I have just visited a firm that rents palletizing cells to furniture warehouses for their busy months. It needs a four-axis palletizing robot arm on its own pedestal, with a fork gripper for flat-pack cartons. We would build 300 a year. This is a middle-priced product, and the firm counts repairs in the price.

The tool flange must carry 180 kg, gripper included, at 3.2 m reach. Cartons weigh up to 65 kg and are 700 to 850 mm wide, 1.3 to 1.8 m long and up to 150 mm thick. They wait on bars that leave both long edges free underneath, 150 mm deep and 40 mm high. They go onto pallets 144 mm high on the floor, centred 2.1 m from the arm's upright axis, in stacks up to 2 m. Each must land within 3 mm of its place and level within 0.5°. The arm must swing through at least 290° and turn a carton half a turn either way. The main axes run at 130°/s and the tool at 300°/s.

Sites give 400 V three-phase, 12 kW and air at 6 bar, in dusty halls. The machine may take 1.4 × 1.2 m of floor, hanging cables included, and weigh 2.6 t at most. It moves every few months, so it must lift easily and connect quickly. Cabinet, fence and conveyors are the firm's. Other grippers will be fitted, so the flange must follow ISO 9409-1-160-6-M10.

Operators are new at every site. Sooner or later one will drive the arm into the end of its travel at full speed, and the firm then wants to renew a cheap piece, not a main one. A carton must not fall if power or air fails.

Our maker is a foundry with a machine and plate shop. This volume pays for patterns, but not for metal moulds or press tools, and a mould can take twelve chills at most.

**Design reasoning**

**What the stack asks of the arm**

1. *Load.* I allow about 110 kg for the gripper. With a 65 kg carton that makes 175 of the 180 kg.

2. *Shoulder height.* The tines' undersides lie 500 mm below the flange, so the flange works between 0.64 m and 2.5 m above the floor. The links are 1,230 and 1,420 mm, with the shoulder 480 mm ahead of the waist axis. On a 1,400 mm pedestal the shoulder stands at 2,180 mm. At 2.1 m out, the lower arm then leans 83° for the bottom layer and 4° for the top one. Mounted on the floor, the arm would have to raise its forearm 33° above level for the top layer. At 38° the front levelling levers lie in line with their rod and hold nothing.

**Keeping weight off the shoulder**

3. *No motor at the elbow.* A crank on the shoulder axis moves the forearm through a drive link. A shoulder-size motor and reducer at the elbow would add 117 kg, or 117 × 9.81 × 1.23 = 1.4 kN m. The shoulder would also carry the forearm's moment, (180 + 68) × 9.81 × 1.42 = 3.5 kN m, which now goes to the crank's own drive.

4. *Two like shoulder drives.* Estimated masses beyond the elbow, payload included, come to 405 kg: 405 × 9.81 × 1.23 = 4.9 kN m. Lower arm and drive link add at most 278 × 9.81 × 0.615 = 1.7 kN m. Each drive is rated at 7.0 kN m, which the reducer limits, as the motor gives 53 × 171 × 0.8 = 7.3 kN m. At 130°/s the motor turns at 3,705 of its 3,800 rpm.

5. *Iron inboard, aluminium outboard.* The margin of 0.4 kN m is worth about 35 kg at the elbow. Iron is 2.6 times as heavy as aluminium and would use that up. Elbow housing, forearm, rocker and wrist housing are therefore A356. Turret, lower arm, crank and the two long links are ductile iron.

6. *Level by linkage.* A driven tilt axis would add a motor at the wrist and one more thing to fail. Two more parallelograms keep the flange level instead. The front rod works hardest with the forearm 20° up, where its lever is 390 × sin 18° = 120 mm. The payload then puts 180 × 9.81 × 0.26 / 0.12 = 3.8 kN into it as a pull. A hard stop can push instead, and the 33.7 × 6.35 tube buckles at about 55 kN.

7. *Limits between the arms.* Buffers keep the drive parallelogram from folding flat. The crank's 410 mm never gives less than 186 mm of lever.

**A waist that lets the cables through**

8. A hollow reducer leaves room for a sleeve of 97 mm bore on the axis. Cables led round the outside would need a guided loop for 330° of swing. The static tilting moment stays below 20 kN m against 34.3 kN m in the reducer's own bearings. With about 4,000 kg m² at full reach, the peak torque of 12.25 kN m reaches 130°/s in about 0.75 s.

9. The wrist has a smaller hollow reducer, in all 83:1. Gripper and carton have about 60 kg m², so 780 N m reaches 300°/s in 0.4 s. Air and signals cross in a rotary union, so nothing twists there.

**Pivots without play**

10. Play at the 410 mm tail grows 3.5 times at the wrist. Plain bushes would wear into that. Eighteen taper roller bearings on eight shafts are preloaded by lock nuts and closed by lip seals and caps against dust.

**Taking a carton by both edges**

11. One fork would have to pass the middle of an 850 mm carton, and be drawn out again on the pallet. Two combs of nine tines each move 160 mm and reach 125 mm under either edge. Toothed strippers hold the carton as the tines withdraw. The front stripper and jaw ride on a slide with 320 mm of stroke, which sets the width. With 65 kg on 18 tines, 35 N at a tip gives 35 × 289 / 914 = 11 MPa at the tine's screws.

**Pieces that are meant to be spoilt**

12. Rubber alone would pass a full-speed crash on to the castings. Four steel cups stand 1° past the ranges of shoulder and crank. Peak torque loads one with 17,500 / 0.197 = 89 kN, or 230 MPa in its wall. I estimate that it folds at 120 kN and takes up 4 kJ in 33 mm, against 2.7 kJ in the moving arm. The arm's weight adds up to 6.6 × 33 / 197 = 1.1 kJ, and the drive 89 × 0.033 = 2.9 kJ if it keeps pushing. Together they then press with (6.6 + 17.5) / 0.197 = 122 kN, which would fold a cup of any length, so the cups must be stronger. At the waist a bolted steel post with a 30 mm blade bends instead. At full reach it meets 4,000 × 2.27² / 2 = 10.3 kJ, but it yields at 355 × 76.2 × 30² / 4 = 6.1 kN m and would have to bend 97°. It must be stronger.

**Cables and hoses**

13. Two plugs and one air inlet at the rear connect the arm. Clamps and clips on both sides of waist, shoulder, elbow and wrist pivot give the harness a loop at each. Three hand holes let the harness be clipped outside the arms and pushed back in.

**Making, at 300 a year**

- Main castings: sand moulds, 1.5° draft and 4 mm of stock on machined faces. The lower arm takes all twelve chills, eight of them under its hand-hole pads.
- Pedestal: plates cut and welded, then the top milled flat.
- Front rod: cast steel eyes welded to the tube, then bored, so that heat cannot shift the centres.
- Shafts and sleeves: turned, with bearing seats and seal tracks ground.
- Gears: hobbed from 16MnCr5 and case-hardened.
- Gripper: sawn aluminium sections and plate; steel combs cut and bent.
- Bought: motors, reducers, bearings, rails, cylinders, valves.

**Assembly and service**

1. Anchor the pedestal; dowel and bolt on the base.
2. Join waist reducer, turret and adaptor ring, and lower them on.
3. Fit stop post, cups and waist motor.
4. Hang lower arm and crank between the cheeks; push the reducers in from outside, then covers and motors.
5. Fit drive link, forearm, wrist, rocker, levelling link and front rod.
6. Bolt on the gripper, lay the harness, close the covers and grease.
7. Set each axis to zero with a pin gauge in its two reamed holes.

For a move, the arm hangs from four M20 threads in the turret.

**Check against the brief**

- 180 kg: not yet shown. At rest the drives need 6.6 of 7.0 kN m, but by estimated masses; the parts must be weighed, and lightened if they exceed them. The castings under full acceleration are to be tested.
- Reach: met, 3.27 m at the buffers; to be worked out again with the cups asked for under crash.
- Speeds: met by motor speed and ratio, at most 3,705 of 3,800 rpm on the main axes and 4,170 of 4,200 at the tool; loaded cycles to be tested.
- Cartons: met for size. The strippers open from 624 to 944 mm, with 182 mm of height under the sensor. The 65 kg depends on the gripper's weight, to be checked on a scale.
- Free edges: met; the tines need 125 mm of depth and are 12.7 mm thick.
- Stack: met, but the bottom layer leaves only 1 to 2° of shoulder travel, as a 700 mm carton sits 122 mm off the flange's axis.
- Swing and turn: met, 330° and ±300°.
- Within 3 mm: to be tested.
- Level within 0.5°: I expect about 0.2° over the stack, to be tested. It is missed with the forearm near 20° up or the lower arm near 42° back, with up to 1° where both meet; the stack needs neither.
- Supply: air met, as the cylinders are sized for 6 bar. The 12 kW is missed when one shoulder drive raises the load at full reach and speed: 6.6 × 2.27 = 15 kW. The firm's cabinet needs an energy store for such peaks, to be sized and agreed. The motors total 25 kW, so keeping to 12 kW depends on the cycle and is to be tested.
- Floor: met, about 1.19 × 1.08 m with cable hook and coil.
- Mass: about 2.35 t by estimate; to be weighed.
- Flange: met, six M10 on 160 mm, a 100 mm pilot and a 10 mm dowel hole.
- Moving: partly met. Two plugs and one air line connect the arm, and it has four lifting points. The pedestal has none of its own, and each site needs eight resin anchors, which take time to cure. Four M20 hoist rings, a spreader and a drilling template must therefore come with each robot; the parts list lacks them so far. With the arm off, the rings go into the top plate's threads for the base screws and lift the pedestal. The template goes ahead to each site, so that the resin has cured when the arm arrives; that costs an extra trip, about which the firm has still to be asked.
- Crash: missed between the arms, at the stop post, and at the four cups if the drive keeps pushing. Stronger cups and a stronger post are to be tested, as is changing a cup with the arm in place. Where lower arm and drive link meet, only polyurethane buffers stand between the castings, so a full-speed crash there may spoil a main piece. Both ends of that travel need a steel cup that folds first; its force, length and place have to be worked out. It must leave 3.2 m of reach, and as the arm is hoisted folded to 55° of the 58° that its buffer allows, its balance on the hooks must be checked again.
- Power or air failure: the shoulder brakes hold 72 × 171 = 12.3 kN m, and check valves hold the jaws if air fails. A valve with one coil and a spring would switch back when the current goes, and could open the jaws. Those of both jaws and of the slide are therefore detented ones with two coils, which stay put; that and a stop at speed are to be tested.
- Dust: pivots sealed; the gripper's rails lie open and need cleaning, and must get covers or scrapers.
- Price: not costed; parts and repairs both have to be before release.

One weak spot remains in the foundry. The lower arm's buffer lug is thick and may hold a void in spite of its chills, and none can be added, so the first casting gets an ultrasonic test there.

The cups between the arms, the stronger ones at the shoulder and the stronger post are not yet in the model below, and I won't release it without them.

design.py (build123d, millimetres) builds the pieces and their assembly, and ends with product, the parts list, where each made piece names the folder of its shop programs. Its other words: bodies: what moves as one, the first standing still; joins: how the copies of a body hold; joints: a tree, each at 0 in the pose drawn; stops: copies that meet at the end of a range; loops: pins that close a linkage; couples: gears, screws, belts and cables; order: each copy with the way it comes from, and how far; show: about six seconds of the product at work; stands: false if it is held, hung or bolted down; mounted: what a wall, door or bench holds; carries: the load of its use; yearly: how many are made in a year; spec: the ratings, loads, sizes and flows of such a product; drives: what moves each axis; tools: tool points with their payload; unit: two parts of one bought reducer or screw; harnesses: wires and cables with their ends, holds and runs, cut to length; tolerances: datums, sizes and fits that matter, by piece. Part 1 of 5:

FILE: design.py
"""Four-axis palletizing robot, 180 kg and 3.2 m, on its pedestal, with a fork gripper."""

import math
from bisect import bisect
from collections import namedtuple
from functools import cache
from itertools import accumulate

from build123d import *


X, Y, Z = Vector(1, 0, 0), Vector(0, 1, 0), Vector(0, 0, 1)
ON_FLOOR = (Align.CENTER, Align.CENTER, Align.MIN)

# Axes. Links are drawn with x along them and z along their pivots, toward the crank's side; base, turret, wrist and gripper with z up.
PEDESTAL_H = 1400
SHOULDER_X, SHOULDER_Z = 480, 780
LOWER_ARM_L, FOREARM_L = 1230, 1420
CRANK_L, CRANK_LEAD = 410, 7  # the tail lies so many degrees off the forearm's line
FRONT_LEVER_L, FRONT_LEVER_ANGLE = 390, 38
REAR_LEVER_L, REAR_LEVER_ANGLE = 430, 152
FLANGE_X = 260
FOREARM_SET = 10  # degrees between the forearm's tube and the line from elbow to wrist
J1, J2, J3, J4 = -35, 38, 51, 33
J1_RANGE, J2_RANGE, J3_RANGE, J4_RANGE = (-165, 165), (-42, 85), (-20, 120), (-300, 300)  # J1's buffers meet the stop post at 172

# Shop sizes
DRAFT, STOCK, LEAD_IN = 1.5, 4, 0.8
EDGE_BREAK, SHEET_BREAK, RIM_BREAK = 0.5, 0.3, 1.5  # chamfers on the cut edges of plates and of folded sheet, and cast round bosses that are faced
PRESS, PLAY, SPIGOT_PLAY, SEAL_PRESS = 0.08, 0.04, 0.1, 0.3  # on the diameter
CONE_PLAY = 0.03  # the journals are f6, so that the inner rings slide as the nut sets them
PITCH = {3: 0.5, 4: 0.7, 5: 0.8, 6: 1, 8: 1.25, 10: 1.5, 12: 1.75, 16: 2, 20: 2.5}
PLUG_PITCH, PLUG_L = {8: 1, 12: 1.5}, {8: 8, 12: 10}  # DIN 906
TAP_DRILL = {3: 2.5, 4: 3.3, 5: 4.2, 6: 5, 8: 6.8, 10: 8.5, 12: 10.2, 16: 14, 20: 17.5}
CLEARANCE = {3: 3.4, 4: 4.5, 5: 5.5, 6: 6.6, 8: 9, 10: 11, 12: 13.5, 16: 17.5, 20: 22}
HEAD_D = {3: 5.5, 4: 7, 5: 8.5, 6: 10, 8: 13, 10: 16, 12: 18, 16: 24, 20: 30}
KEY_AF = {3: 2.5, 4: 3, 5: 4, 6: 5, 8: 6, 10: 8, 12: 10, 16: 14, 20: 17}
DOWEL = (12, 40)  # two in each flat joint of the arm
GAUGE_HOLE = (6, 10)  # one on each side of an axis: a gauge with two pins enters both only at the axis's zero
BOTH = (1, -1)

# Pivots: ISO 355 taper roller bearings, DIN 3760 seals, DIN 981 lock nuts
Bearing = namedtuple("Bearing", "name bore od t b c roller n angle lean apex s grams shoulder")  # shoulder: the bore that clears the cage, where the cored hole is less
Pivot = namedtuple("Pivot", "bearing collar seal_w nut_d nut_w pitch eye reach head_d head_t screw screws circle press", defaults=(PRESS,))  # reach: from the eye's middle to the shaft's head
BEARING_32008 = Bearing("32008", 40, 68, 19, 19, 14.5, 6.6, 22, 13.856, 12.358, -114.304, 126.157, (89, 181), 61)
BEARING_30210 = Bearing("30210", 50, 90, 21.75, 20, 17, 9.4, 20, 15.996, 14.12, -127.99, 143.474, (178, 362), 81)
BEARING_30216 = Bearing("30216", 80, 140, 28.25, 26, 22, 14.1, 21, 15.996, 14.195, -202.961, 224.28, (528, 1072), None)
STUB = Pivot(BEARING_32008, 50, 8, 58, 9, 1.5, 72, 84, 82, 10, 6, 4, 66)
LINK = Pivot(BEARING_30210, 65, 10, 70, 11, 1.5, 76, 77, 100, 10, 6, 4, 83)
WRIST = LINK._replace(eye=120, reach=110)
ELBOW = Pivot(BEARING_30216, 100, 12, 105, 15, 2, 176, 143, 158, 14, 8, 6, 136)
ROCKER = ELBOW._replace(eye=108, press=0.11)  # its cups stay tight in the aluminium up to 70 C
LINK_Z, LEVEL_Z, ROCKER_Z = 65, -230, -201  # planes of the drive link, of the levelling links and of the rocker's hub
EAR_IN, EAR_OUT = -LEVEL_Z - STUB.reach, -LEVEL_Z - STUB.eye / 2 - 4  # faces of the ears that carry the stub shafts
FORK_GAP = 5  # beside an eye
BUFFER = (100, 50, 20, 60)  # length, width, thickness, distance of its screws

# A cup bears the drive's peak torque (89 kN); in a crash it folds at about 120 kN, takes up 4 kJ in 33 mm, and is renewed
CRUSH_D, CRUSH_WALL, CRUSH_L, CRUSH_FLOOR, CRUSH_SCREW = 44, 3, 60, 8, 10
STOP_R, STOP_Y, STOP_W, STOP_BLOCK, DOG_R, OVERRUN = 197, 143, 50, 76, (140, 226), 1
J2_STOPS, J3_STOPS = (275, 98), (272, 313)  # where the cups' middles lie about the shoulder, for the low and the high end of the range

# DIN 3015-1 block clamps grip the harness on both sides of J1 and before J2
Clamp = namedtuple("Clamp", "d group length height pitch screw grams")  # screw: the length of its two M6; grams: a half, the cover
BRIDGE_CLAMP, MAST_CLAMP = Clamp(33.7, 5, 71, 58, 52, 70, (36, 48)), Clamp(44.5, 6, 88, 66, 66, 80, (46, 60))
TOWER_CLAMP, SHOULDER_CLAMP = BRIDGE_CLAMP._replace(d=40, grams=(31, 48)), Clamp(21.3, 3, 50, 36, 33, 50, (16, 33))
CLAMP_W, CLAMP_COVER = 30, 3

# Hand holes in the far walls of lower arm and forearm, whose covers carry the harness's clips
HAND_HOLE, HATCH, HATCH_PITCH = (120, 80), (160, 120, 3.04), (136, 96)

# Pedestal
FOOT_PLATE, TOP_PLATE, COLUMN = (1040, 990, 19.05), (950, 900, 28), (840, 790, 9.53)
ANCHOR_X, ANCHOR_Y, PLATE_CORNER = 480, 450, 20

# Base
BASE_L, BASE_W, BASE_FOOT_H, BASE_H, BASE_R, BASE_WALL, BASE_PARTING = 800, 760, 56, 219, 392, 22, 40
BASE_BOLTS = [(sx * x, sy * y) for sx in (1, -1) for sy in (1, -1) for x, y in ((368, 304), (298, 344))]
BASE_DOWELS, ADAPTOR_DOWELS = [(s * 362, 352) for s in BOTH], (72, 270)
PANEL_X, PANEL_Z, PANEL_W, PANEL_H, PANEL_T = -480, 142, 400, 200, 6.35
ADAPTOR_D, ADAPTOR_T, ADAPTOR_CIRCLE, ADAPTOR_SCREWS = 744, 31, 690, 20

# Waist reducer, hollow, size 500; the heights are those above the base's face
WAIST_FOOT_Z, WAIST_RING_Z, TURRET_Z, WAIST_TOP_Z, DECK_Z = 247, 290, 342, 385, 478
WAIST_RING_D, WAIST_CASE_D, WAIST_CARRIER_D = 545, 470, 400
WAIST_CASE_CIRCLE, WAIST_CASE_SCREWS, WAIST_CARRIER_CIRCLE, WAIST_CARRIER_SCREWS = 510, 24, 350, 18
Gears = namedtuple("Gears", "module pinion wheel width z bore circle screw")  # z: the wheel's underside
WAIST_GEARS = Gears(3, 22, 88, 28, 400, 130, 156, 8)
WAIST_MOTOR_ANGLE = 135
WAIST_SLEEVE_D, WAIST_SEAL = 110, (110, 130, 12)
GUARD_R, GUARD_ARC, GUARD_Z, GUARD_T, GUARD_HOLE = 245, (165, 288), (490, 852), 1.9, 7.5
TURRET_GUARD_T, GUARD_STEP, GUARD_STAY = 3.04, (213, 645), (270, 535, 11)  # the drive link swings through the step; the stay's hole: angle, height, diameter

# Shoulder reducers, size 700; the distances are those from the arm's middle plane
HUB_Y, CHEEK_IN, CHEEK_SEAT, COVER_Y, CHEEK_OUT, MOTOR_Y = 165, 182, 227, 257, 272, 325
CHEEK_R, HUB_R = 222, 160
REDUCER_D, REDUCER_SPIGOT, REDUCER_BACK, CARRIER_D, INPUT_GEAR_Y = 395, 330, 300, 284, 205
CHEEK_CIRCLE, CHEEK_SCREWS, HUB_CIRCLE, HUB_SCREWS = 365, 24, 220, 18

# Servo motors
Motor = namedtuple("Motor", "side length spigot circle screw flange_t shaft shaft_l key sockets")
MAIN_MOTOR = Motor(188, 300, 180, 215, 12, 18, 38, 80, (10, 8, 50), (40, 27))
WRIST_MOTOR = Motor(108, 215, 95, 115, 8, 12, 24, 50, (8, 7, 32), (27, 27))
SHAFT_COLLAR, PINION_PROUD = 8, 0.5  # a screw in the shaft's end draws the pinion against the collar
PINION_WASHER = {12: (13.5, 44, 4), 8: (9, 28, 3)}

# Forearm flange
JOINT_X, JOINT_Y, JOINT_SIDE, JOINT_T = 75, 212, 240, 24
JOINT_Z = 103
JOINT_BOLTS = [(JOINT_Y + y, s * JOINT_Z) for y in (-84, -28, 28, 84) for s in BOTH]  # on hardened washers, at 200 N m

# Wrist; the heights are those above its pivot
TRAY_Z, WRIST_RING_Z, WRIST_OUT_Z, TOOL_Z = -100, -210, -252, -275
WRIST_RING_D, WRIST_CASE_D, WRIST_CARRIER_D, WRIST_CASE_CIRCLE, WRIST_CASE_SCREWS = 250, 205, 176, 228, 12
WRIST_GEARS = Gears(2, 26, 59, 18, -149, 68, 86, 5)
WRIST_SLEEVE_D, WRIST_SEAL = 50, (50, 62, 7)
WRIST_COLLAR_D, SLEEVE_COLLAR_T = 53, 4
UNION_Z = TRAY_Z + 20  # the sleeve's end, which carries the rotary union

# Tool flange to ISO 9409-1-160-6-M10
TOOL_D, TOOL_CIRCLE, TOOL_PILOT, TOOL_PILOT_DEPTH, TOOL_DOWEL, DOWEL_L, OUTPUT_CIRCLE = 200, 160, 100, 8, 10, 24, 124
COLLAR_SEAT_D, COLLAR_SEAT_Z = WRIST_COLLAR_D + 1, TOOL_PILOT_DEPTH + SLEEVE_COLLAR_T  # the wrist sleeve's collar lies sunk, and leaves a tool the recess's whole depth


# ---------------------------------------------------------------- Cast forms


def cross_section(x, y0, y1, z0, z1, n, mid, slope, side):
    """The outline across X at x: y0 to y1 wide at height mid, z0 to z1 high. n: 2 an ellipse, 3 full, 6 nearly square; (above, below) if they differ. Both halves lean in from mid by slope, the draft."""
    y, half, edges = (y0 + y1) / 2, (y1 - y0) / 2, []
    for high, power in zip((z1 - mid, z0 - mid), n if isinstance(n, tuple) else (n, n)):
        if abs(high) < 1e-6:
            edges.append(Edge.make_line((x, y1, mid), (x, y0, mid)))
            continue
        lean = min(slope * abs(high), 0.6 * half)
        turns = [k * math.pi / 400 for k in range(401)]
        rise = [abs(math.sin(t)) ** (2 / power) if 0 < k < 400 else 0 for k, t in enumerate(turns)]
        fine = [Vector(x, y + (half - lean * r) * math.copysign(abs(math.cos(t)) ** (2 / power), math.cos(t)), mid + high * r) for t, r in zip(turns, rise)]
        run = [0, *accumulate((b - a).length for a, b in zip(fine, fine[1:]))]
        spots = [(bisect(run, s := run[-1] * k / 12) - 1, s) for k in range(1, 12)]
        points = [fine[0], *(fine[i] + (fine[i + 1] - fine[i]) * ((s - run[i]) / (run[i + 1] - run[i])) for i, s in spots), fine[-1]]
        ways = [Vector(0, -lean, way * high).normalized() * (run[-1] / 12) for way in (1, -1)]
        edges.append(Edge.make_spline(points, ways, parameters=list(range(13)), scale=False))
    return Wire([edges[side < 0], Edge.make_line((x, y0, mid), (x, y1, mid))] if side else edges)


def rounded(s, depth, how):
    """Rows that close the end s over depth: a "dome", a barrel about "y" or "z" (which narrows at its tip, for draft), or "flat" with an edge of that radius."""
    x, y0, y1, z0, z1, n, mid = s
    y, out = (y0 + y1) / 2, []
    for f in (0.12, 0.2, 0.3, 0.4, 0.5, 0.6, 0.7, 0.8, 0.87, 0.93, 0.97, 0.99, 1):
        fy, fz = {"dome": (f, f), "y": (1, f), "z": (f, 1 - (1 - f) ** 4 * 1.3), "flat": (1, 1)}[how]
        edge = abs(depth) * (1 - f) * (how == "flat")
        out.append((x + depth * (1 - math.sqrt(1 - f * f)), y + (y0 - y) * fy + edge, y + (y1 - y) * fy - edge, mid + (z0 - mid) * fz + edge, mid + (z1 - mid) * fz - edge, n, mid))
    return out


def even(rows):
    """Rows at even steps, on curves that pass through the given ones and never overshoot them: a loft through uneven sections bulges."""
    flat = [(*r[:5], *(r[5] if isinstance(r[5], tuple) else (r[5], r[5])), r[6]) for r in rows]
    steps = [math.hypot(b[0] - a[0], max(abs(v - u) for u, v in zip(a[1:5], b[1:5]))) for a, b in zip(flat, flat[1:])]
    rates = [[(v - u) / h for u, v in zip(a, b)] for a, b, h in zip(flat, flat[1:], steps)]
    slopes = [rates[0], *([2 * p * q / (p + q) if p * q > 0 else 0 for p, q in zip(a, b)] for a, b in zip(rates, rates[1:])), rates[-1]]
    out, count = [], min(max(round(sum(steps) / 30), 20), 32)
    for i in range(count):
        s, k = i * sum(steps) / (count - 1), 0
        while k < len(steps) - 1 and s > steps[k]:
            s, k = s - steps[k], k + 1
        t, h = s / steps[k], steps[k]
        r = [(1 + 2 * t) * (1 - t) ** 2 * a + t * (1 - t) ** 2 * h * p + t * t * (3 - 2 * t) * b + t * t * (t - 1) * h * q for a, b, p, q in zip(flat[k], flat[k + 1], slopes[k], slopes[k + 1])]
        out.append((*r[:5], (r[5], r[6]), r[7]))
    return out


def laid(rows, wall, start, end, past):
    rows = [(*r[:5], r[5] if len(r) > 5 else 2.5, r[6] if len(r) > 6 else (r[3] + r[4]) / 2) for r in rows]
    if wall:
        slope = lambda k, i: (rows[min(k + 1, len(rows) - 1)][i] - rows[max(k - 1, 0)][i]) / (rows[min(k + 1, len(rows) - 1)][0] - rows[max(k - 1, 0)][0])
        rows = [(r[0], *(r[i] + wall * math.hypot(1, slope(k, i)) * (1 if i % 2 else -1) for i in range(1, 5)), *r[5:]) for k, r in enumerate(rows)]
    for way, how in ((1, start), (-1, end)):
        first, rest = (rows[0], rows[1:]) if way > 0 else (rows[-1], rows[-2::-1])
        first = (first[0] + way * (wall if how else -past * bool(wall)), *first[1:])
        rows = ((rounded(first, way * max(how[0] - wall, 1), how[1]) if how else [first]) + rest)[::way]
    return even(rows)


def body(rows, wall=0.0, start=None, end=None, side=0, past=1.0, draft=1.5, at=Plane.XY):
    """A smooth solid along X through rows (x, y0, y1, z0, z1, n, mid); n and mid may be left off; mid = z0 (a flat bottom) is for solid bodies with square or dome ends only.
    start, end: (depth, "dome", "y", "z" or "flat") closes that end inside the first or last x, round or with an edge radius, and the next row lies further in than depth; None cuts it square and leaves it open.
    With wall: the room inside, which runs past an open end. side: 1 or -1 gives only what lies above or below mid; a room then reaches 1 past it, so that a half shell is the one less the other. at: where X, Y and Z lie."""
    rows = [(*r[:6], r[6] - side * bool(wall)) for r in laid(rows, wall, start, end, past)]
    near = [(rows[max(k - 1, 0)], rows[min(k + 1, len(rows) - 1)]) for k in range(len(rows))]
    steep = [min(math.hypot(1, max(abs(b[1] - a[1]), abs(b[2] - a[2])) / (b[0] - a[0])), 4) for a, b in near]
    return Solid.make_loft([at * cross_section(*r, math.tan(math.radians(draft)) * s, side) for r, s in zip(rows, steep)])


def polar(r, angle, z=0):
    return Vector(r * math.cos(math.radians(angle)), r * math.sin(math.radians(angle)), z)


def drafted(angle):
    """The way in which a cast wall looks, above the parting."""
    return polar(math.cos(math.radians(DRAFT)), angle, math.sin(math.radians(DRAFT)))


def outline(circles, less=0.0, z=0.0):
    """A closed line that runs anticlockwise round circles (x, y, r), like a belt. A negative r is a hollow, whose deepest point lies at x, y."""
    chords = [Vector(b[1] - a[1], a[0] - b[0]) for a, b in zip(circles[-1:] + circles, circles[1:] + circles[:1])]
    circles = [(x - r * n.X / n.length, y - r * n.Y / n.length, r) if r < 0 else (x, y, r) for (x, y, r), n in zip(circles, chords)]
    normals = [math.degrees(math.atan2(b[1] - a[1], b[0] - a[0]) - math.acos((a[2] - b[2]) / math.dist(a[:2], b[:2]))) for a, b in zip(circles, circles[1:] + circles[:1])]
    arcs = []
    for (x, y, r), come, go in zip(circles, normals[-1:] + normals, normals):
        turn = (go - come) % 360 - 360 * (r < 0)
        arcs.append([Vector(x, y, z) + polar(r - less, come + turn * f) for f in (0, 0.5, 1)])
    return Wire([e for a, b in zip(arcs, arcs[1:] + arcs[:1]) for e in (Edge.make_three_point_arc(*a), Edge.make_line(a[2], b[0]))])


def corners(x0, y0, x1, y1, r):
    return [(x0 + r, y0 + r, r), (x1 - r, y0 + r, r), (x1 - r, y1 - r, r), (x0 + r, y1 - r, r)]


def slab(circles, z0, z1, parting=0.0, edge=0.0, at=Plane.XY):
    """An outline from z0 to z1 with draft away from the parting, and its edges rounded; edge may be (below, above)."""
    levels = [z0, parting, z1] if z0 < parting < z1 else [z0, z1]
    widest = min(abs(z - parting) for z in levels)
    solid = Solid.make_loft([outline(circles, (abs(z - parting) - widest) * math.tan(math.radians(DRAFT)), z) for z in levels], ruled=True)
    for z, r in zip((z0, z1), edge if isinstance(edge, tuple) else (edge, edge)):
        if r:
            solid = solid.fillet(r, [e for e in solid.edges() if abs(e.center().Z - z) < 1e-4])
    return at * solid


def boss(x, y, r, z0, z1, parting=0.0, at=Plane.XY, broken=False):
    """A round boss with draft away from the parting; r holds at its narrower end. broken: its ends keep a chamfer once they are faced."""
    rim = (STOCK + RIM_BREAK) * broken
    levels = [z0 + rim, parting, z1 - rim] if z0 < parting < z1 else [z0 + rim, z1 - rim]
    far = max(abs(z - parting) for z in (z0, z1))
    wall = [(r + (far - abs(z - parting)) * math.tan(math.radians(DRAFT)), z) for z in levels]
    if broken:
        wall = [(wall[0][0] - rim, z0), *wall, (wall[-1][0] - rim, z1)]
    return at * Pos(x, y) * spun([(0, z0), *wall, (0, z1)])


def round_pad(d, at, up, depth):
    """A pad that a core forms, with its stock. It keeps a chamfer once it is faced down to at."""
    return facing(at, up) * spun([(0, -depth), (d / 2, -depth), (d / 2, -RIM_BREAK), (d / 2 - RIM_BREAK - STOCK, STOCK), (0, STOCK)])


def spun(profile):
    """A profile of (r, z) turned about z."""
    return Solid.revolve(Face(Wire.make_polygon([(r, 0, z) for r, z in profile])), 360, Axis.Z)


def prism(points, z0, z1, at=Plane.XY):
    return at * Solid.extrude(Face(Wire.make_polygon([(x, y, z0) for x, y in points])), Z * (z1 - z0))


def rod(d, a, b):
    way = Vector(b) - Vector(a)
    return Solid.make_cylinder(d / 2, way.length, Plane(Vector(a), z_dir=way))


def fused(first, *rest):
    for solid in rest:
        first = first + solid
    return first


# ---------------------------------------------------------------- Machined features

Seat = namedtuple("Seat", "at up d depth cored fit", defaults=(0, False))  # a round face or bore; at: the middle of its mouth; cored: the hole that is there before
Flat = namedtuple("Flat", "at up length width depth")  # a faced rectangle
Drilling = namedtuple("Drilling", "at up d depth tap thread ream sink pitch", defaults=(0, 0, False, None, 0))  # sink: a counterbore (d, depth); pitch: if it is fine


def facing(at, up):
    """The plane at a place that looks along up."""
    return Plane(Vector(at), x_dir=X if abs(up.X) < 1e-6 else Z.cross(up), z_dir=up)


def circle_of(n, d, at=(0, 0, 0), up=Z, start=None):
    return [facing(at, up).from_local_coords(polar(d / 2, (180 / n if start is None else start) + 360 * k / n)) for k in range(n)]


def grid(at, pitch):
    return [(at[0] + sx * pitch[0] / 2, at[1] + sy * pitch[1] / 2) for sx in (-1, 1) for sy in (-1, 1)]


def tapped(places, up, m, thread, through=0):
    return [Drilling(Vector(p), up, TAP_DRILL[m], through or thread + math.ceil(3 * PITCH[m]), m, thread) for p in places]


def cleared(places, up, m, depth, sink=0):
    return [Drilling(Vector(p), up, CLEARANCE[m], depth, sink=(math.ceil(HEAD_D[m] * 1.08), sink) if sink else None) for p in places]


def ported(places, up, depth, m=12):
    """Ports for DIN 906 taper plugs, which seal in their thread and need no seat."""
    return [Drilling(Vector(p), up, m - PLUG_PITCH[m], depth, m, PLUG_L[m] + 4, pitch=PLUG_PITCH[m]) for p in places]


def reamed(places, up, d, depth):
    return [Drilling(Vector(p), up, d, depth, ream=True) for p in places]


def gauge_hole(at, up):
    return reamed([at], up, *GAUGE_HOLE)


def faced(at, up, d, cored=0, stock=STOCK):
    return Seat(Vector(at) + up * stock, up, d, stock, cored)


def bored(at, up, d, depth, cored):
    return Seat(Vector(at), up, d, depth, cored, True)


def tool_shape(cut):
    """What a machined feature takes away."""
    if isinstance(cut, Flat):
        return facing(cut.at, cut.up) * Pos(-cut.length / 2, -cut.width / 2, -cut.depth) * Solid.make_box(cut.length, cut.width, cut.depth + 1)
    r = cut.d / 2
    if isinstance(cut, Seat):
        wall = [(0, -cut.depth), (r, -cut.depth), *([(r, -LEAD_IN), (r + LEAD_IN, 0)] if cut.fit else [])]
    else:
        wall = [(0, -cut.depth - 0.3 * cut.d), (r, -cut.depth)]
        if cut.tap:
            wall = wall + [(r, -cut.thread), (cut.tap / 2, -cut.thread)] if cut.thread < cut.depth else [(0, -cut.depth), (cut.tap / 2, -cut.depth)]
        if cut.sink:
            wall += [(wall[-1][0], -cut.sink[1]), (cut.sink[0] / 2, -cut.sink[1])]
    return facing(cut.at, cut.up) * spun([*wall, (wall[-1][0], 1), (0, 1)])


def machine(seats=(), holes=()):
    """Cuts faces and bores, then holes, from the part that is being built."""
    for seat in seats:
        add(tool_shape(seat), mode=Mode.SUBTRACT, clean=False)
    if holes:
        add([tool_shape(hole) for hole in holes], mode=Mode.SUBTRACT, clean=False)


def seat_depths(p):
    """How deep the bearings lie in an eye: on the side of the shaft's head, and on the other."""
    near = p.seal_w + 2 + p.bearing.t
    return near, near + (p.nut_w + 1 if p in (STUB, ROCKER) else 0)


def eye_cored(p):
    return p.bearing.od - 18


def eye_seats(p, at, face_d):
    """An eye: two faces, two bearing seats and the shoulder between them."""
    seats = []
    for up, depth in zip((Z, -Z), seat_depths(p)):
        mouth = Vector(at) + up * (p.eye / 2)
        seats += [faced(mouth, up, face_d, eye_cored(p)), bored(mouth, up, p.bearing.od - p.press, depth, eye_cored(p))]
    if p.bearing.shoulder:
        near, far = seat_depths(p)
        seats.append(Seat(Vector(at) + Z * (p.eye / 2 - near), Z, p.bearing.shoulder, p.eye - near - far + 0.5, eye_cored(p)))
    return seats


def eye_core(p, at):
    return boss(at[0], at[1], eye_cored(p) / 2, at[2] - p.eye / 2 - 30, at[2] + p.eye / 2 + 30, at[2])


def ear_seats(p, at, up, face_d):
    """The ears that hold a shaft: one for a stub shaft, else the two of a fork. at is the eye's middle."""
    at, cored = Vector(at), p.collar - 20
    if p is STUB:
        thick = EAR_OUT - EAR_IN
        return [faced(at + up * p.reach, up, face_d, cored), bored(at + up * p.reach, up, p.collar, thick + 0.5, cored), faced(at + up * (p.reach - thick), -up, face_d, cored)]
    return [s for way in (up, -up) for s in (faced(at + way * p.reach, way, face_d, cored), bored(at + way * p.reach, way, p.collar, p.reach - p.eye / 2 - FORK_GAP + 1, cored))]


def head_holes(p, at, up):
    return tapped(circle_of(p.screws, p.circle, Vector(at) + up * p.reach, up), up, p.screw, 2.5 * p.screw)


def buffer_holes(seat):
    return tapped([seat.from_local_coords((s * BUFFER[3] / 2, 0, 0)) for s in (1, -1)], seat.z_dir, 6, 12)


def hatch_pad(x, y, z):
    return Pos(x, y) * slab(corners(-HATCH[0] / 2, -HATCH[1] / 2, HATCH[0] / 2, HATCH[1] / 2, 12), z - STOCK, z + 18)


def hatch_core(x, y, z):
    length, width = HAND_HOLE
    return slab([(x - s * (length - width) / 2, y, width / 2) for s in BOTH], z - 30, z + 36)


def hatch_seat(x, y, z):
    return Flat(Vector(x, y, z - STOCK), -Z, HATCH[0] + 10, HATCH[1] + 10, STOCK)


def hatch_holes(x, y, z):
    return tapped([(*at, z) for at in grid((x, y), HATCH_PITCH)], -Z, 6, 12)


def clamp_holes(c, seat, thread=14, through=0):
    """seat: its x runs along the harness."""
    return tapped([seat.from_local_coords((0, s * c.pitch / 2, 0)) for s in BOTH], seat.z_dir, 6, thread, through)


def dog_faces(stops, zero, limits):
    """Where on a link the cups' middles lie as its dogs meet them. zero: how the link points with its axis at 0."""
    return [stop - zero + limit - way * OVERRUN for stop, limit, way in zip(stops, limits, BOTH)]


def dog_corner(angle, way, r, back=0):
    """A corner of a dog's outline, so far behind the face that meets the cup."""
    return (*tuple(polar(r, angle) + polar(way * (CRUSH_L / 2 + 4 + back), angle - 90))[:2], 4)


def centres(g):
    return g.module * (g.pinion + g.wheel) / 2


def motor_holes(m, at, turn=0):
    return circle_of(4, m.circle, at, start=45 + turn)


# ---------------------------------------------------------------- Base

PANEL_SCREWS = [(y, z) for y in (-185, 0, 185) for z in (-86, 86)]
BASE_LAND, BOX_Z = 708, 250
POST_X, POST_H, POST_W = -424, 160, 76.2
POST_BLADE, POST_FOOT, POST_ROOT, POST_PITCH = 30, (200, 28), 16, (40, 150)
ARCH_R, ARCH_H = 800, 34
BRIDGE_X, BRIDGE_Y, BRIDGE_Z = -190, 215, 150  # the cable bridge's two bosses
FEED_RIB_R, FEED_RIBS = 22, [(x, s * y) for x, y in ((293, 213), (-300, 264)) for s in BOTH]  # inside the drum: each foot feeds the bolt ring through one as the iron freezes
PANEL_FACE = Plane((PANEL_X, 0, PANEL_Z), x_dir=-Y, z_dir=drafted(180))
BASE_SEATS = [*(Flat(Vector(x, 0, -STOCK), -Z, 200, BASE_W + 20, STOCK) for x in (-312, 312)), faced((0, 0, BASE_H), Z, BASE_LAND + 4, 420), Flat(Vector(POST_X, 0, BOX_Z + STOCK), Z, POST_W + 16, POST_FOOT[0] + 20, STOCK)]
BASE_FOOT_HOLES = [Drilling(Vector(x, y, BASE_FOOT_H), Z, CLEARANCE[20], BASE_FOOT_H + 1, sink=(33, 6)) for x, y in BASE_BOLTS]
BASE_RIM_HOLES = tapped(circle_of(ADAPTOR_SCREWS, ADAPTOR_CIRCLE, (0, 0, BASE_H)), Z, 16, 34, 64)
BASE_EARTH = tapped([(-120, 215, 192)], -Z, 6, 10)[0]
BASE_HOLES = [
    BASE_EARTH,
    *BASE_FOOT_HOLES,
    *BASE_RIM_HOLES,
    *reamed([(x, y, BASE_FOOT_H) for x, y in BASE_DOWELS], Z, DOWEL[0], BASE_FOOT_H + 2),
    *reamed([polar(ADAPTOR_CIRCLE / 2, a, BASE_H) for a in ADAPTOR_DOWELS], Z, DOWEL[0], DOWEL[1] / 2),
    *tapped([(x, y, BOX_Z) for x, y in grid((POST_X, 0), POST_PITCH)], Z, 16, 32, 48),
    *tapped([PANEL_FACE.from_local_coords(at) for at in PANEL_SCREWS], PANEL_FACE.z_dir, 6, 12),
    *tapped([(BRIDGE_X, y, BRIDGE_Z) for y in (BRIDGE_Y, -BRIDGE_Y)], -Z, 8, 16),
]


def behind_panel():
    x = lambda z: PANEL_X + (abs(z - BASE_PARTING) + BASE_PARTING - PANEL_Z) * math.tan(math.radians(DRAFT))
    return prism([(-700, -20), *((x(z), z) for z in (-20, BASE_PARTING, 270)), (-700, 270)], -300, 300, Plane.XZ)


@cache
def base_skin():
    feet = slab(corners(-BASE_L / 2, -BASE_W / 2, BASE_L / 2, BASE_W / 2, 30), -STOCK, BASE_FOOT_H, BASE_PARTING, (0, 6))
    drum = slab([(0, 0, BASE_R), (PANEL_X + 20, 195, 30), (PANEL_X + 20, -195, 30)], 10, BASE_H - 2, BASE_PARTING, (0, 10)) + boss(0, 0, BASE_LAND / 2, 200, BASE_H + STOCK)
    box = slab([(-398, -214, 20), (-398, 214, 20), (PANEL_X + 14, 194, 20), (PANEL_X + 14, -194, 20)], 180, BOX_Z - 2, BASE_PARTING, (0, 8))
    pad = Pos(POST_X, 0) * slab(corners(-POST_W / 2 - 2, -POST_FOOT[0] / 2 - 4, POST_W / 2 + 2, POST_FOOT[0] / 2 + 4, 6), 230, BOX_Z + STOCK, BASE_PARTING)
    arch = rod(2 * ARCH_R, (0, -600, ARCH_H - ARCH_R), (0, 600, ARCH_H - ARCH_R))
    return fused(feet, drum, box, pad) - [arch, behind_panel()]


@cache
def base_core():
    room = spun([(0, -50), (BASE_R - BASE_WALL - 8, -50), (BASE_R - BASE_WALL - 4, BASE_PARTING), (BASE_R - BASE_WALL - 7, 140), (350, 168), (318, 172), (305, 192), (215, 192), (212, 270), (0, 270)])
    duct = slab(corners(PANEL_X - 80, -168, -250, 168, 20), 66, 204, BASE_PARTING, 12)
    chamber = slab([(-215, -283, 20), (-215, 283, 20), (PANEL_X + 42, 184, 20), (PANEL_X + 42, -184, 20)], 28, 170, BASE_PARTING, 10)
    attic = slab(corners(PANEL_X + 25, -200, -385, 200, 16), 120, 208, BASE_PARTING, (0, 8))
    lintel = spun([(318, 172), (372, 172), (372, 230), (318, 230)])
    ribs = [boss(x, y, FEED_RIB_R, 20, 200, 20) for x, y in FEED_RIBS]
    return fused(room, duct - lintel, chamber, attic) - [*ribs, *(boss(BRIDGE_X, y, 20, BRIDGE_Z, 200, 200) for y in (BRIDGE_Y, -BRIDGE_Y))]


def make_base():
    with BuildPart() as base:
        add(base_skin())
        add(base_core(), mode=Mode.SUBTRACT)
        machine(BASE_SEATS, BASE_HOLES)
    return base.part


# ---------------------------------------------------------------- Turret

SIDE = Plane.XZ  # side view: x ahead, y up, z toward the crank
SHOULDER = Vector(SHOULDER_X, 0, SHOULDER_Z)
REAR_PIN, FRONT_PIN = polar(REAR_LEVER_L, REAR_LEVER_ANGLE), polar(FRONT_LEVER_L, FRONT_LEVER_ANGLE)
TOWER_PIN = Vector(SHOULDER_X + REAR_PIN.X, -LEVEL_Z, SHOULDER_Z + REAR_PIN.Y)
WAIST_MOTOR_AT = polar(centres(WAIST_GEARS), WAIST_MOTOR_ANGLE, DECK_Z)
BELLY = [(TURRET_Z - STOCK, -296, 296, -290, 290, 2), (385, -300, 312, -292, 292, 2.05), (430, -282, 385, -284, 284, 2.6), (490, -262, 478, -274, 274, 3.4), (560, -230, 580, -268, 268, 4.6), (650, -200, 676, -262, 262, 6)]  # z, x0, x1, y0, y1, n
WING = [(-85, 425, 28), (262, 442, 28), (362, 562, 25), (292, 646, 25), (128, 672, 28), (-15, 545, 30)]
WING_Y, WING_IN = 295, 256
WING_PLUGS, WING_EYE = [(-80, 428), (240, 437)], (139, 535)
DATUM_Y, DATUM_PADS = WING_Y + 2, [*((*at, 24) for at in (*WING_PLUGS, (0, GUARD_STAY[1]), (284, 636))), (*WING_EYE, 42)]  # x, z, d: it lies on these while its cheeks are bored
# The arm is hoisted with J2 at 10 and J3 at 65 degrees, on four M20 swivel hoist rings and a spreader: two in the wings, and two on the cheeks, above its centre of mass
LIFT_Y, LIFT_Z, LIFT_W = (CHEEK_IN + CHEEK_SEAT) / 2, SHOULDER_Z + CHEEK_R + 4, 48
WING_RIB, WING_HOLLOW = (-40, 508, 44), 12  # a rib runs up the wing's back edge from x, z at this angle, and the face falls away below it
UPRIGHT = Plane((0, 0, 0), x_dir=Z, z_dir=Y)
GEAR_ROOM = [(384, -268, 274, -268, 268, 2), (412, -263, 305, -265, 265, 2.4), (442, -248, 350, -260, 260, 3.3)]
WING_ROOM = [(20, 486, 12), (292, 484, 14), (400, 560, 12), (316, 616, 12), (228, 620, -60), (128, 660, 12), (20, 548, 12)]
WING_ROOM_PLAN = [(0, 180), (240, 180), (240, 196), (290, 204), (416, 204), (416, 222), (335, 238), (295, 260), (0, 260)]
TOWER_IN = EAR_IN + 3  # its cast inner face, from which the seat of the stub shaft stands out
TOWER = [(120, 480, 60), (350, 560, 60), (330, 800, 60), (TOWER_PIN.X, TOWER_PIN.Z, 56)]
DOG, DOG_Y = [(400, 354, 10), (452, 354, 10), (476, 390, 10), (478, 498, 8), (352, 424, 8)], 22
DOG_BUFFERS = [Plane((425, s * DOG_Y, 387), x_dir=Z, z_dir=Y * s) for s in (1, -1)]
LEAD_PORT, GROMMET = Vector(440, 0, 528), (26, 40, 40, 205)  # for the shoulder motors' leads: bore, diameter, length, floor of its seat
GUARD_SCREWS, GUARD_SCREW_Z = (178, 202, 226), 504
TURRET_PLUG_HOLES = [h for up in (-Y, Y) for h in ported([Vector(x, 0, z) + up * DATUM_Y for x, z in WING_PLUGS], up, 102)]
DECK_VENTS = [(165, 0), (-150, -70), (100, -120), (-70, -150)]
MAST_ANGLE, MAST_FOOT_HOLES = 50, [(100, -24), (100, 24)]
MAST_AT = Plane(Z * DECK_Z, x_dir=polar(1, MAST_ANGLE), z_dir=Z)
MAST_SCREWS = [tuple(MAST_AT.from_local_coords(at))[:2] for at in MAST_FOOT_HOLES]
# The tower's clamp sits on a plate, whose screws lie above the near wing, where drill, tap and gauge come to them in line
CLAMP_PLATE, CLAMP_PLATE_SCREWS = (70, 160, 9.53), [(s * 18, 64) for s in BOTH]
CLAMP_PLATE_SEAT = Plane((195, TOWER_IN, 650), x_dir=X, z_dir=-Y)
TOWER_CLAMP_SEAT = Plane((0, -38, CLAMP_PLATE[2]), x_dir=polar(1, -38), z_dir=Z)
TOWER_HOLES = tapped([CLAMP_PLATE_SEAT.from_local_coords(at) for at in CLAMP_PLATE_SCREWS], -Y, 8, 18)
SHOULDER_CLAMP_SEAT = Plane((378, 50, 510), x_dir=SIDE.from_local_coords(polar(1, 45)), z_dir=SIDE.from_local_coords(polar(1, 135)))  # on a lug; it aims the harness at J2
TURRET_DECK_HOLES = ported([(x, y, DECK_Z) for x, y in DECK_VENTS], Z, 40)
ABOUT_SHOULDER = Plane(SHOULDER, x_dir=SIDE.x_dir, z_dir=SIDE.z_dir)
STOPS = [(angle, way, side) for stops, side in ((J2_STOPS, -1), (J3_STOPS, 1)) for angle, way in zip(stops, BOTH)]  # the block lies that way round from the cup
STOP_HOLES = [h for angle, way, side in STOPS for h in tapped([ABOUT_SHOULDER.from_local_coords(polar(STOP_R, angle, side * STOP_Y) + polar(way * CRUSH_L / 2, angle + 90))], SIDE.from_local_coords(polar(-way, angle + 90)), CRUSH_SCREW, 20)]
# Arm and crank tilt the cheeks at every move: a bead on the floor's front edge ties them and flares into their stop blocks, and block and tower blend into the far one
FLOOR_BEAD = [(25, 494, 542, 500, 562), (65, 496, 548, 500, 568), (98, 502, 568, 500, 584), (STOP_Y - STOP_W / 2 + 1, 512, 596, 500, 608)]  # y, x0, x1, z0, z1
BLOCK_ROOT_R, TOWER_WEB_Y, TOWER_WEB_R = 40, (178, 210), CHEEK_R + 72
SHOULDER_GAUGE = 45  # about the shoulder
TURRET_WING_HOLES = [Drilling(Z * GUARD_STAY[1] + up * DATUM_Y, up, CLEARANCE[8], 42) for up in (-Y, Y)]  # the first takes the guard's stay, the second only a fixture's screw
WING_EYE_HOLES = [h for up in (-Y, Y) for h in tapped([Vector(WING_EYE[0], 0, WING_EYE[1]) + up * DATUM_Y], up, 20, 39, 39)]
DATUM_SEATS = [faced(Vector(x, 0, z) + up * DATUM_Y, up, d + 4) for up in (Y, -Y) for x, z, d in DATUM_PADS]
LIFT_SEATS = [Flat(Vector(SHOULDER_X, s * (LIFT_Y + 2), LIFT_Z + STOCK + 2), Z, LIFT_W + 12, LIFT_W + 12, STOCK + 2) for s in BOTH]
CHEEK_BORES = [bored(SHOULDER + up * CHEEK_SEAT, up, REDUCER_SPIGOT, CHEEK_SEAT - CHEEK_IN + 1, REDUCER_SPIGOT - 16) for up in (Y, -Y)]
TOWER_SEATS = [*ear_seats(STUB, TOWER_PIN, -Y, 104)[::2], bored((TOWER_PIN.X, EAR_OUT, TOWER_PIN.Z), Y, STUB.collar, EAR_OUT - EAR_IN + 0.5, 30)]
TURRET_SEATS = [
    faced((0, 0, TURRET_Z), -Z, WAIST_RING_D + 5, WAIST_CASE_D - 10),
    bored((0, 0, TURRET_Z), -Z, WAIST_CASE_D, 16, WAIST_CASE_D - 10),
    faced(WAIST_MOTOR_AT, Z, 256, 80),
    faced((0, 0, DECK_Z), Z, 170, 114),
    *(faced((x, y, DECK_Z), Z, 36) for x, y in MAST_SCREWS),
    bored(WAIST_MOTOR_AT, Z, MAIN_MOTOR.spigot, 6, 80),
    bored((0, 0, DECK_Z), Z, WAIST_SEAL[1], WAIST_SEAL[2], 114),
    *[s for up in (Y, -Y) for s in (
        faced(SHOULDER + up * CHEEK_SEAT, up, REDUCER_D + 3, REDUCER_SPIGOT - 12),
        bored(LEAD_PORT + up * (GROMMET[3] + 60), up, GROMMET[1], 60, 30),
    )],
    *CHEEK_BORES,
    *TOWER_SEATS,
]
TURRET_HOLES = [
    *tapped(circle_of(WAIST_CASE_SCREWS, WAIST_CASE_CIRCLE, (0, 0, TURRET_Z)), -Z, 12, 24),
    *tapped(motor_holes(MAIN_MOTOR, WAIST_MOTOR_AT, WAIST_MOTOR_ANGLE), Z, 12, 21),
    *[h for up in (Y, -Y) for h in tapped(circle_of(CHEEK_SCREWS, CHEEK_CIRCLE, SHOULDER + up * CHEEK_SEAT, up), up, 12, 25, CHEEK_SEAT - CHEEK_IN + 1)],
    *head_holes(STUB, TOWER_PIN, -Y),
    *[h for seat in DOG_BUFFERS for h in buffer_holes(seat)],
    *TURRET_PLUG_HOLES,
    *TURRET_DECK_HOLES,
    *WING_EYE_HOLES,
    *tapped([(SHOULDER_X, s * LIFT_Y, LIFT_Z) for s in BOTH], Z, 20, 32),
    *[h for a in GUARD_SCREWS for h in tapped([polar(GUARD_R, a, GUARD_SCREW_Z)], polar(1, a), 6, 17, 17)],
    *tapped([(x, y, DECK_Z) for x, y in MAST_SCREWS], Z, 8, 16),
    *TOWER_HOLES,
    *clamp_holes(SHOULDER_CLAMP, SHOULDER_CLAMP_SEAT),
    *STOP_HOLES,
    *gauge_hole((0, 291, TURRET_Z + 14), Y),
    *[h for s in BOTH for h in gauge_hole(ABOUT_SHOULDER.from_local_coords(polar(CHEEK_R + 1.5, SHOULDER_GAUGE, s * LIFT_Y)), SIDE.from_local_coords(polar(1, SHOULDER_GAUGE)))],
]


@cache
def turret_skin(lift_top=LIFT_Z):
    belly = body([(*row, 0) for row in BELLY], at=UPRIGHT)
    belly -= [prism([(-400, 472), (-60, 472), (130, 660), (-400, 660)], *span, at=SIDE) for span in ((250, 320), (-320, -250))]
    rim = CHEEK_OUT
    rings = SIDE * Pos(SHOULDER_X, SHOULDER_Z) * Rot(0, 0, 90) * spun([(0, -rim), (CHEEK_R - 12, -rim), (CHEEK_R, 14 - rim), (CHEEK_R + 7, 0), (CHEEK_R, rim - 14), (CHEEK_R - 12, rim), (0, rim)])
    hollow = lambda side: Solid.make_loft([outline(corners(-20, -92, 240, -19, 14), z=side * (WING_Y + 1)), outline(corners(-10, -38, 230, -23, 6), z=side * (WING_Y - WING_HOLLOW))], ruled=True)
    hollows = [SIDE * Pos(WING_RIB[:2]) * Rot(0, 0, WING_RIB[2]) * hollow(side) for side in BOTH]
    pads = [boss(x, z, d / 2, *sorted((s * (WING_Y - WING_HOLLOW - 10), s * (DATUM_Y + STOCK))), at=SIDE, broken=True) for s in BOTH for x, z, d in DATUM_PADS]
    pads += [slab(corners(SHOULDER_X - LIFT_W / 2, 960, SHOULDER_X + LIFT_W / 2, lift_top + STOCK, 3), *sorted((s * (CHEEK_IN - 2), s * (CHEEK_SEAT + 2))), at=SIDE) for s in BOTH]
    toe, heel = TOWER_WEB_Y
    web = slab(TOWER, -rim, 20, at=SIDE) & ABOUT_SHOULDER * spun([(0, -heel), (CHEEK_R, -heel), (TOWER_WEB_R, -toe), (0, -toe)])
    return fused(belly, rings, web, slab(WING, -WING_Y, WING_Y, edge=14, at=SIDE) - hollows, slab(TOWER, 2 - EAR_OUT, 20, edge=(10, 0), at=SIDE), boss(TOWER_PIN.X, TOWER_PIN.Z, 38, -EAR_OUT - STOCK, -100, at=SIDE, broken=True), slab(DOG, -DOG_Y, DOG_Y, edge=4, at=SIDE), *pads)


def stop_block(angle, way, side):
    """Its inner face falls away, so that the hub can be slid in past it."""
    inner, near = STOP_R - STOP_W / 2, CRUSH_L / 2
    far = near + STOP_BLOCK - 16 * (side > 0)  # those of J3 stand back to back
    return ABOUT_SHOULDER * Rot(0, 0, angle) * prism([(inner, way * near), (275, way * near), (275, way * far), (inner - 6, way * far)], side * (STOP_Y - STOP_W / 2), side * (CHEEK_IN + 5))


def block_root():
    """The fillet between the far cheek and the back of J2's lower stop block."""
    back, inner, r = CRUSH_L / 2 + STOP_BLOCK, STOP_R - STOP_W / 2 - 6, BLOCK_ROOT_R
    corner = prism([(back - 5, -CHEEK_IN - 5), (back + r, -CHEEK_IN - 5), (back + r, r - CHEEK_IN), (back - 5, r - CHEEK_IN)], inner, 275, Plane.YZ)
    return ABOUT_SHOULDER * Rot(0, 0, J2_STOPS[0]) * (corner - rod(2 * r, (0, back + r, r - CHEEK_IN), (300, back + r, r - CHEEK_IN)))

@cache
def turret_core():
    floor = DECK_Z - 10
    gap = slab([(-380, floor + 20, 20), (360, floor + 30, 30), (760, 690, 30), (740, 1080, 20), (-380, 1080, 20)], -330, 330, at=SIDE) + slab(corners(535, 490, 770, 700, 12), -330, 330, at=SIDE)
    plan = [(-420, -340), (-150, -340), (-110, -WING_IN), (150, -WING_IN), (235, -CHEEK_IN), (820, -CHEEK_IN), (820, CHEEK_IN), (272, CHEEK_IN), (248, 171), (230, TOWER_IN), (30, TOWER_IN), (30, WING_IN), (-110, WING_IN), (-150, 340), (-420, 340)]
    curb = Rot(0, 0, GUARD_ARC[0] + 7) * Solid.revolve(Face(Wire.make_polygon([(GUARD_R - 16, 0, 460), (GUARD_R, 0, 460), (GUARD_R, 0, 520), (GUARD_R - 16, 0, 520)])), 62, Axis.Z)
    pads = [round_pad(252, WAIST_MOTOR_AT, Z, 20), round_pad(164, Z * DECK_Z, Z, 20), *(rod(30, (x, y, 458), (x, y, DECK_Z + STOCK * ((x, y) in MAST_SCREWS))) for x, y in MAST_SCREWS + DECK_VENTS)]
    pads += [round_pad(STUB.head_d + 6, TOWER_PIN - Y * STUB.reach, -Y, STUB.reach), SHOULDER_CLAMP_SEAT * Solid.extrude(Face.make_rect(CLAMP_W + 4, SHOULDER_CLAMP.length + 4), Z * -60)]
    r = WAIST_CASE_D / 2
    gear_room = spun([(0, 300), (r - STOCK, 300), (r - STOCK, TURRET_Z + 14), (r + 7, TURRET_Z + 14), (r + 7, 400), (58, 400), (58, 500), (0, 500)])
    gear_room += body([(*row, 0) for row in GEAR_ROOM], at=UPRIGHT)
    wings = [slab(WING_ROOM, -300, 300, at=SIDE) & prism([(x, s * y) for x, y in WING_ROOM_PLAN], 400, 700) for s in (1, -1)]
    bores = SIDE * Pos(SHOULDER_X, SHOULDER_Z) * Rot(0, 0, 90) * spun([(0, -320), (199.5, -320), (202, -CHEEK_SEAT - STOCK), (160, -CHEEK_SEAT - STOCK), (160, CHEEK_SEAT + STOCK), (202, CHEEK_SEAT + STOCK), (199.5, 320), (0, 320)])
    under = slab(corners(-330, 280, 330, TURRET_Z - STOCK + 1, 12), -330, 330, at=SIDE) + prism([(-306, -306), (306, -306), (306, 306), (-306, 306)], 320, TURRET_Z - STOCK + 1.5)
    ports = boss(LEAD_PORT.X, LEAD_PORT.Z, 15, -320, 320, at=SIDE)
    bead = body(sorted((s * y, *section, 4) for y, *section in FLOOR_BEAD for s in BOTH), at=Plane((0, 0, 0), x_dir=-Y, z_dir=Z))
    return fused((gap & prism(plan, 400, 1200)) - [curb, bead, block_root(), *pads, *(stop_block(*stop) for stop in STOPS)], gear_room, bores, under, ports, *wings, rod(84, WAIST_MOTOR_AT - Z * 50, WAIST_MOTOR_AT + Z * 20), boss(TOWER_PIN.X, TOWER_PIN.Z, 18, -220, -100, at=SIDE))


def make_turret():
    with BuildPart() as turret:
        add(turret_skin())
        add(turret_core(), mode=Mode.SUBTRACT)
        machine([*DATUM_SEATS, *LIFT_SEATS, *TURRET_SEATS], TURRET_HOLES + TURRET_WING_HOLES)
    return turret.part


# ---------------------------------------------------------------- Lower arm

ARM_ROWS = [(-168, -168, 168, -110, 110, 6), (20, -168, 168, -110, 110, 6), (160, -174, 146, -110, 110, 6), (400, -172, 124, -110, 110, 6), (700, -166, 103, -110, 110, 6), (900, -158, 95, -106, 106, 6), (1040, -134, 90, -92, 92, 6), (1130, -104, 90, -85, 85, 6), (1225, -90, 90, -84, 84, 6), (1320, -90, 90, -84, 84, 6)]
ARM_WALL, ARM_HUB_FLOOR = 15, 135
ARM_HUB_FILLET, ARM_SLOT_R = 10, (40, 12)  # at the hub's foot, and in the far and near corners of the harness's slot: every swing of the waist bends the arm there
ARM_WINDOW = (755, -30, 140, 64)  # in the front wall: x, z, length, width
ARM_OUTLET = (1112, -30, 110, 62)  # in the back wall, inside the elbow's fork
ARM_BUFFER = Plane((327, 156, 72), x_dir=polar(1, -35), z_dir=drafted(55))
ARM_LUG = [(-115, -95, 10), (70, -50, 10), (66, -10, 10), (-38, -10, 10)]  # about the buffer's seat
ARM_ANVIL = corners(-32, 150, 18, 219, 6)  # the drive link's buffer meets it when the arm is stretched
HUB_GUARD_R, HUB_GUARD_ARC, HUB_GUARD_W, HUB_GUARD_SCREWS, HUB_GUARD_Z = 176, (-112, -76), 170, (-98, -82), 0
ARM_HATCHES = [(320, -20, -116), (755, -25, -116)]
ARM_DOG = [dog_corner(angle, way, r) for angle, way in zip(dog_faces(J2_STOPS, 90, J2_RANGE), BOTH) for r in (DOG_R[1] - 4, DOG_R[0])[::way]]
ARM_EARTH_HOLE = tapped([(790, 102, -30)], Y, 6, 22, 22)[0]  # through a rib behind the window
ARM_EARTH = ARM_EARTH_HOLE._replace(at=ARM_EARTH_HOLE.at - Y * ARM_EARTH_HOLE.depth, up=-Y)
ARM_EYE = (LOWER_ARM_L, 0, 0)
ARM_SEATS = [faced((0, 0, -HUB_Y - 4), -Z, 2 * HUB_R + 12, 270), bored((0, 0, -HUB_Y - 4), -Z, CARRIER_D, 4, 150), *eye_seats(ELBOW, ARM_EYE, 196), *(hatch_seat(*at) for at in ARM_HATCHES)]
ARM_PLUG_HOLES = ported(circle_of(4, 110, (0, 0, -ARM_HUB_FLOOR)), Z, 28)
ARM_HATCH_HOLES = [h for at in ARM_HATCHES for h in hatch_holes(*at)]
HUB_GUARD_HOLES = [h for a in HUB_GUARD_SCREWS for h in tapped([polar(HUB_GUARD_R, a, HUB_GUARD_Z)], polar(1, a), 6, 12)]
ARM_HOLES = tapped(circle_of(HUB_SCREWS, HUB_CIRCLE, (0, 0, -HUB_Y), -Z), -Z, 16, 34) + ARM_HATCH_HOLES + gauge_hole(polar(HUB_R - 3, SHOULDER_GAUGE - 90, -155), polar(1, SHOULDER_GAUGE - 90)) + ARM_PLUG_HOLES + buffer_holes(ARM_BUFFER) + HUB_GUARD_HOLES + [ARM_EARTH_HOLE]


def hub_core(floor):
    """Forms the hub's recess for the reducer's carrier."""
    return spun([(0, floor), (78, floor), (79, HUB_Y + 4), (137, HUB_Y + 4), (136, 210), (0, 210)])


def window_core(window, y0, y1):
    x, z, length, width = window
    return Plane.XZ * Solid.extrude(Face(outline([(x - (length - width) / 2, z, width / 2), (x + (length - width) / 2, z, width / 2)], z=-y1)), Z * (y1 - y0))


@cache
def lower_arm_skin():
    shell = body([(*row, 0) for row in ARM_ROWS], start=(168, "z"), end=(90, "z"))
    lands = [Rot(0, 0, a - 3) * Solid.revolve(Face(Wire.make_polygon([(156, 0, -12), (HUB_GUARD_R, 0, -9), (HUB_GUARD_R, 0, 9), (156, 0, 12)])), 6, Axis.Z) for a in HUB_GUARD_SCREWS]
    with_hub = shell + boss(0, 0, HUB_R - 4, -HUB_Y - 4 - STOCK, 112)
    foot = with_hub.faces().filter_by(GeomType.CONE).sort_by(Axis.Z)[0].edges().filter_by(GeomType.BSPLINE)
    return fused(with_hub.fillet(ARM_HUB_FILLET, foot), boss(LOWER_ARM_L, 0, 92, -ELBOW.eye / 2 - STOCK, ELBOW.eye / 2 + STOCK), Pos(ARM_BUFFER.origin.X, ARM_BUFFER.origin.Y) * Rot(0, 0, -35) * Pos(0, ARM_BUFFER.origin.Z * math.tan(math.radians(DRAFT))) * slab(ARM_LUG, -20, 102, edge=4), *lands, slab(ARM_ANVIL, -20, 92, edge=4),
                 slab(ARM_DOG, -STOP_Y - STOP_W / 2, STOP_W / 2 - STOP_Y, edge=(2, 0)), *(hatch_pad(*at) for at in ARM_HATCHES))


@cache
def lower_arm_core():
    room = body([(*row, 0) for row in ARM_ROWS[:-1]], ARM_WALL, start=(168, "z")) - boss(LOWER_ARM_L, 0, 89, -100, 100)
    rib = Pos(ARM_EARTH.at.X, ARM_EARTH.at.Y) * prism([(-12, 0), (12, 0), (22, 20), (-22, 20)], -105, -16)
    room = fused(room - rib, boss(0, 0, 136, -116, -60), boss(276, 122, 28, 0, 80))
    slot = slab(corners(-230, -230, -40, 230, 45), -76, 4, edge=ARM_SLOT_R)
    return Compound([fused(room, slot, boss(0, 0, 80, -ARM_HUB_FLOOR, 150), window_core(ARM_WINDOW, -215, -100), window_core(ARM_OUTLET, 40, 145), *(hatch_core(*at) for at in ARM_HATCHES)), eye_core(ELBOW, ARM_EYE), hub_core(HUB_Y - 6).rotate(Axis.X, 180)])


def make_lower_arm():
    with BuildPart() as arm:
        add(lower_arm_skin())
        add(lower_arm_core(), mode=Mode.SUBTRACT)
        machine(ARM_SEATS, ARM_HOLES)
    return arm.part


# ---------------------------------------------------------------- Crank and drive link

CRANK_PIN, CRANK_PARTING = Vector(CRANK_L, 0, LINK_Z), 130
FORK = (LINK_Z - LINK.eye / 2 - FORK_GAP, LINK_Z + LINK.eye / 2 + FORK_GAP)
CRANK_SEATS = [faced((0, 0, HUB_Y + 4), Z, 2 * HUB_R + 12, 270), bored((0, 0, HUB_Y + 4), Z, CARRIER_D, 4, 150), faced(CRANK_PIN + Z * LINK.reach, Z, LINK.head_d + 6, 45, 20), *ear_seats(LINK, CRANK_PIN, Z, 112)[1:]]
CRANK_WEB = (117, 162)
CRANK_GAP = [(240, -110, 10), (520, -110, 10), (520, 140, 10), (435, 140, 10), (414, 69, -10), (240, 55, 10)]
CRANK_PLUG_HOLES = ported(circle_of(4, 110, (0, 0, CRANK_WEB[0])), -Z, 32)
CRANK_ZERO, CRANK_DOG_W = 180 + CRANK_LEAD, 64
CRANK_HOLES = CRANK_PLUG_HOLES + tapped(circle_of(HUB_SCREWS, HUB_CIRCLE, (0, 0, HUB_Y)), Z, 16, 34) + head_holes(LINK, CRANK_PIN, Z) + gauge_hole(polar(HUB_R + 4, SHOULDER_GAUGE - CRANK_ZERO, STOP_Y), polar(1, SHOULDER_GAUGE - CRANK_ZERO))


@cache
def crank_skin():
    web = slab([(0, 0, HUB_R + 4), (290, -85, -200), (CRANK_L, 0, 76), (385, 45, 56), (138, 124, 18), (113, 133, -10)], *CRANK_WEB, CRANK_PARTING, 8)
    fork = slab([(CRANK_L, 0, 68), (385, 45, 50), (290, 70, 38)], LINK_Z - LINK.reach + 2, 126, CRANK_PARTING, (10, 0))
    dog = [(DOG_R[1] - 4, 0), (DOG_R[0], 0), (DOG_R[0] - 40, CRANK_DOG_W + 12), (DOG_R[1] - 20, CRANK_DOG_W - 12)]
    dogs = [slab([dog_corner(angle, way, *corner) for corner in dog[::way]], STOP_Y - STOP_W / 2, STOP_Y + STOP_W / 2, CRANK_PARTING, 2) for angle, way in zip(dog_faces(J3_STOPS, CRANK_ZERO, J3_RANGE), BOTH)]
    return fused(web, fork, *dogs, boss(0, 0, HUB_R - 8, 140, HUB_Y + 4 + STOCK, CRANK_PARTING), boss(CRANK_L, 0, 50, LINK_Z - LINK.reach - STOCK, 10, CRANK_PARTING))


@cache
def crank_core():
    gap = slab(CRANK_GAP, *FORK, CRANK_PARTING, 5)
    return Compound([fused(gap, boss(CRANK_L, 0, 23, -45, 190, CRANK_PARTING)), hub_core(HUB_Y - 20)])


def make_crank():
    with BuildPart() as crank:
        add(crank_skin())
        add(crank_core(), mode=Mode.SUBTRACT)
        machine(CRANK_SEATS, CRANK_HOLES)
    return crank.part


LINK_ROWS = [(0, -48, 52, -33, 33, 5), (100, 10, 132, -35, 35, 6), (175, 50, 164, -40, 40, 6), (305, 62, 200, -48, 48, 6), (525, 56, 220, -48, 48, 6), (680, 50, 214, -48, 48, 6), (805, 42, 172, -46, 46, 6), (1010, 16, 116, -36, 36, 6), (LOWER_ARM_L, -44, 52, -33, 33, 5)]
LINK_POCKET = [(72, 46, 25), (205, 78, -150), (860, 58, -900), (1146, 27, 28), (660, 132, 58), (480, 138, 57), (290, 131, 44), (160, 104, 31)]
LINK_LAND = [(106, 92, 12), (190, 78, 12), (270, 110, 12), (270, 150, 12), (180, 140, 12)]  # its near face steps down from this to the crank's fork
LINK_EYES = [(0, 0, 0), (LOWER_ARM_L, 0, 0)]
DRIVE_LINK_SEATS = [s for eye in LINK_EYES for s in eye_seats(LINK, eye, 126)]
LINK_BUFFER = Plane((335, 56, 0), x_dir=X, z_dir=-Y)
DRIVE_LINK_SEATS.append(Flat(LINK_BUFFER.origin + (0, -10, 34), Z, 150, 20, 68))
DRIVE_LINK_HOLES = buffer_holes(LINK_BUFFER)
DRIVE_LINK_FIXTURE = [Drilling(Vector(x, y, 45), Z, 6.8, 32) for x, y in ((160, 108), (400, 140), (760, 118), (1080, 48))]  # it is screwed to the table by these


@cache
def drive_link_skin():
    return fused(body(LINK_ROWS) & prism([(-50, -99), (1300, -99), (1300, 250), (-50, 250)], -42, 45), slab(corners(277, 53, 393, 100, 6), -32, 32, edge=3), slab(LINK_LAND, 20, 41, edge=(0, 5)), *(boss(x, 0, 59, -LINK.eye / 2 - STOCK, LINK.eye / 2 + STOCK) for x, _, _ in LINK_EYES))


@cache
def drive_link_core():
    return Compound([*(eye_core(LINK, eye) for eye in LINK_EYES), slab(LINK_POCKET, -80, 16, 16, (0, 12))])


def make_drive_link():
    with BuildPart() as link:
        add(drive_link_skin())
        add(drive_link_core(), mode=Mode.SUBTRACT)
        machine(DRIVE_LINK_SEATS, DRIVE_LINK_HOLES + DRIVE_LINK_FIXTURE)
    return link.part
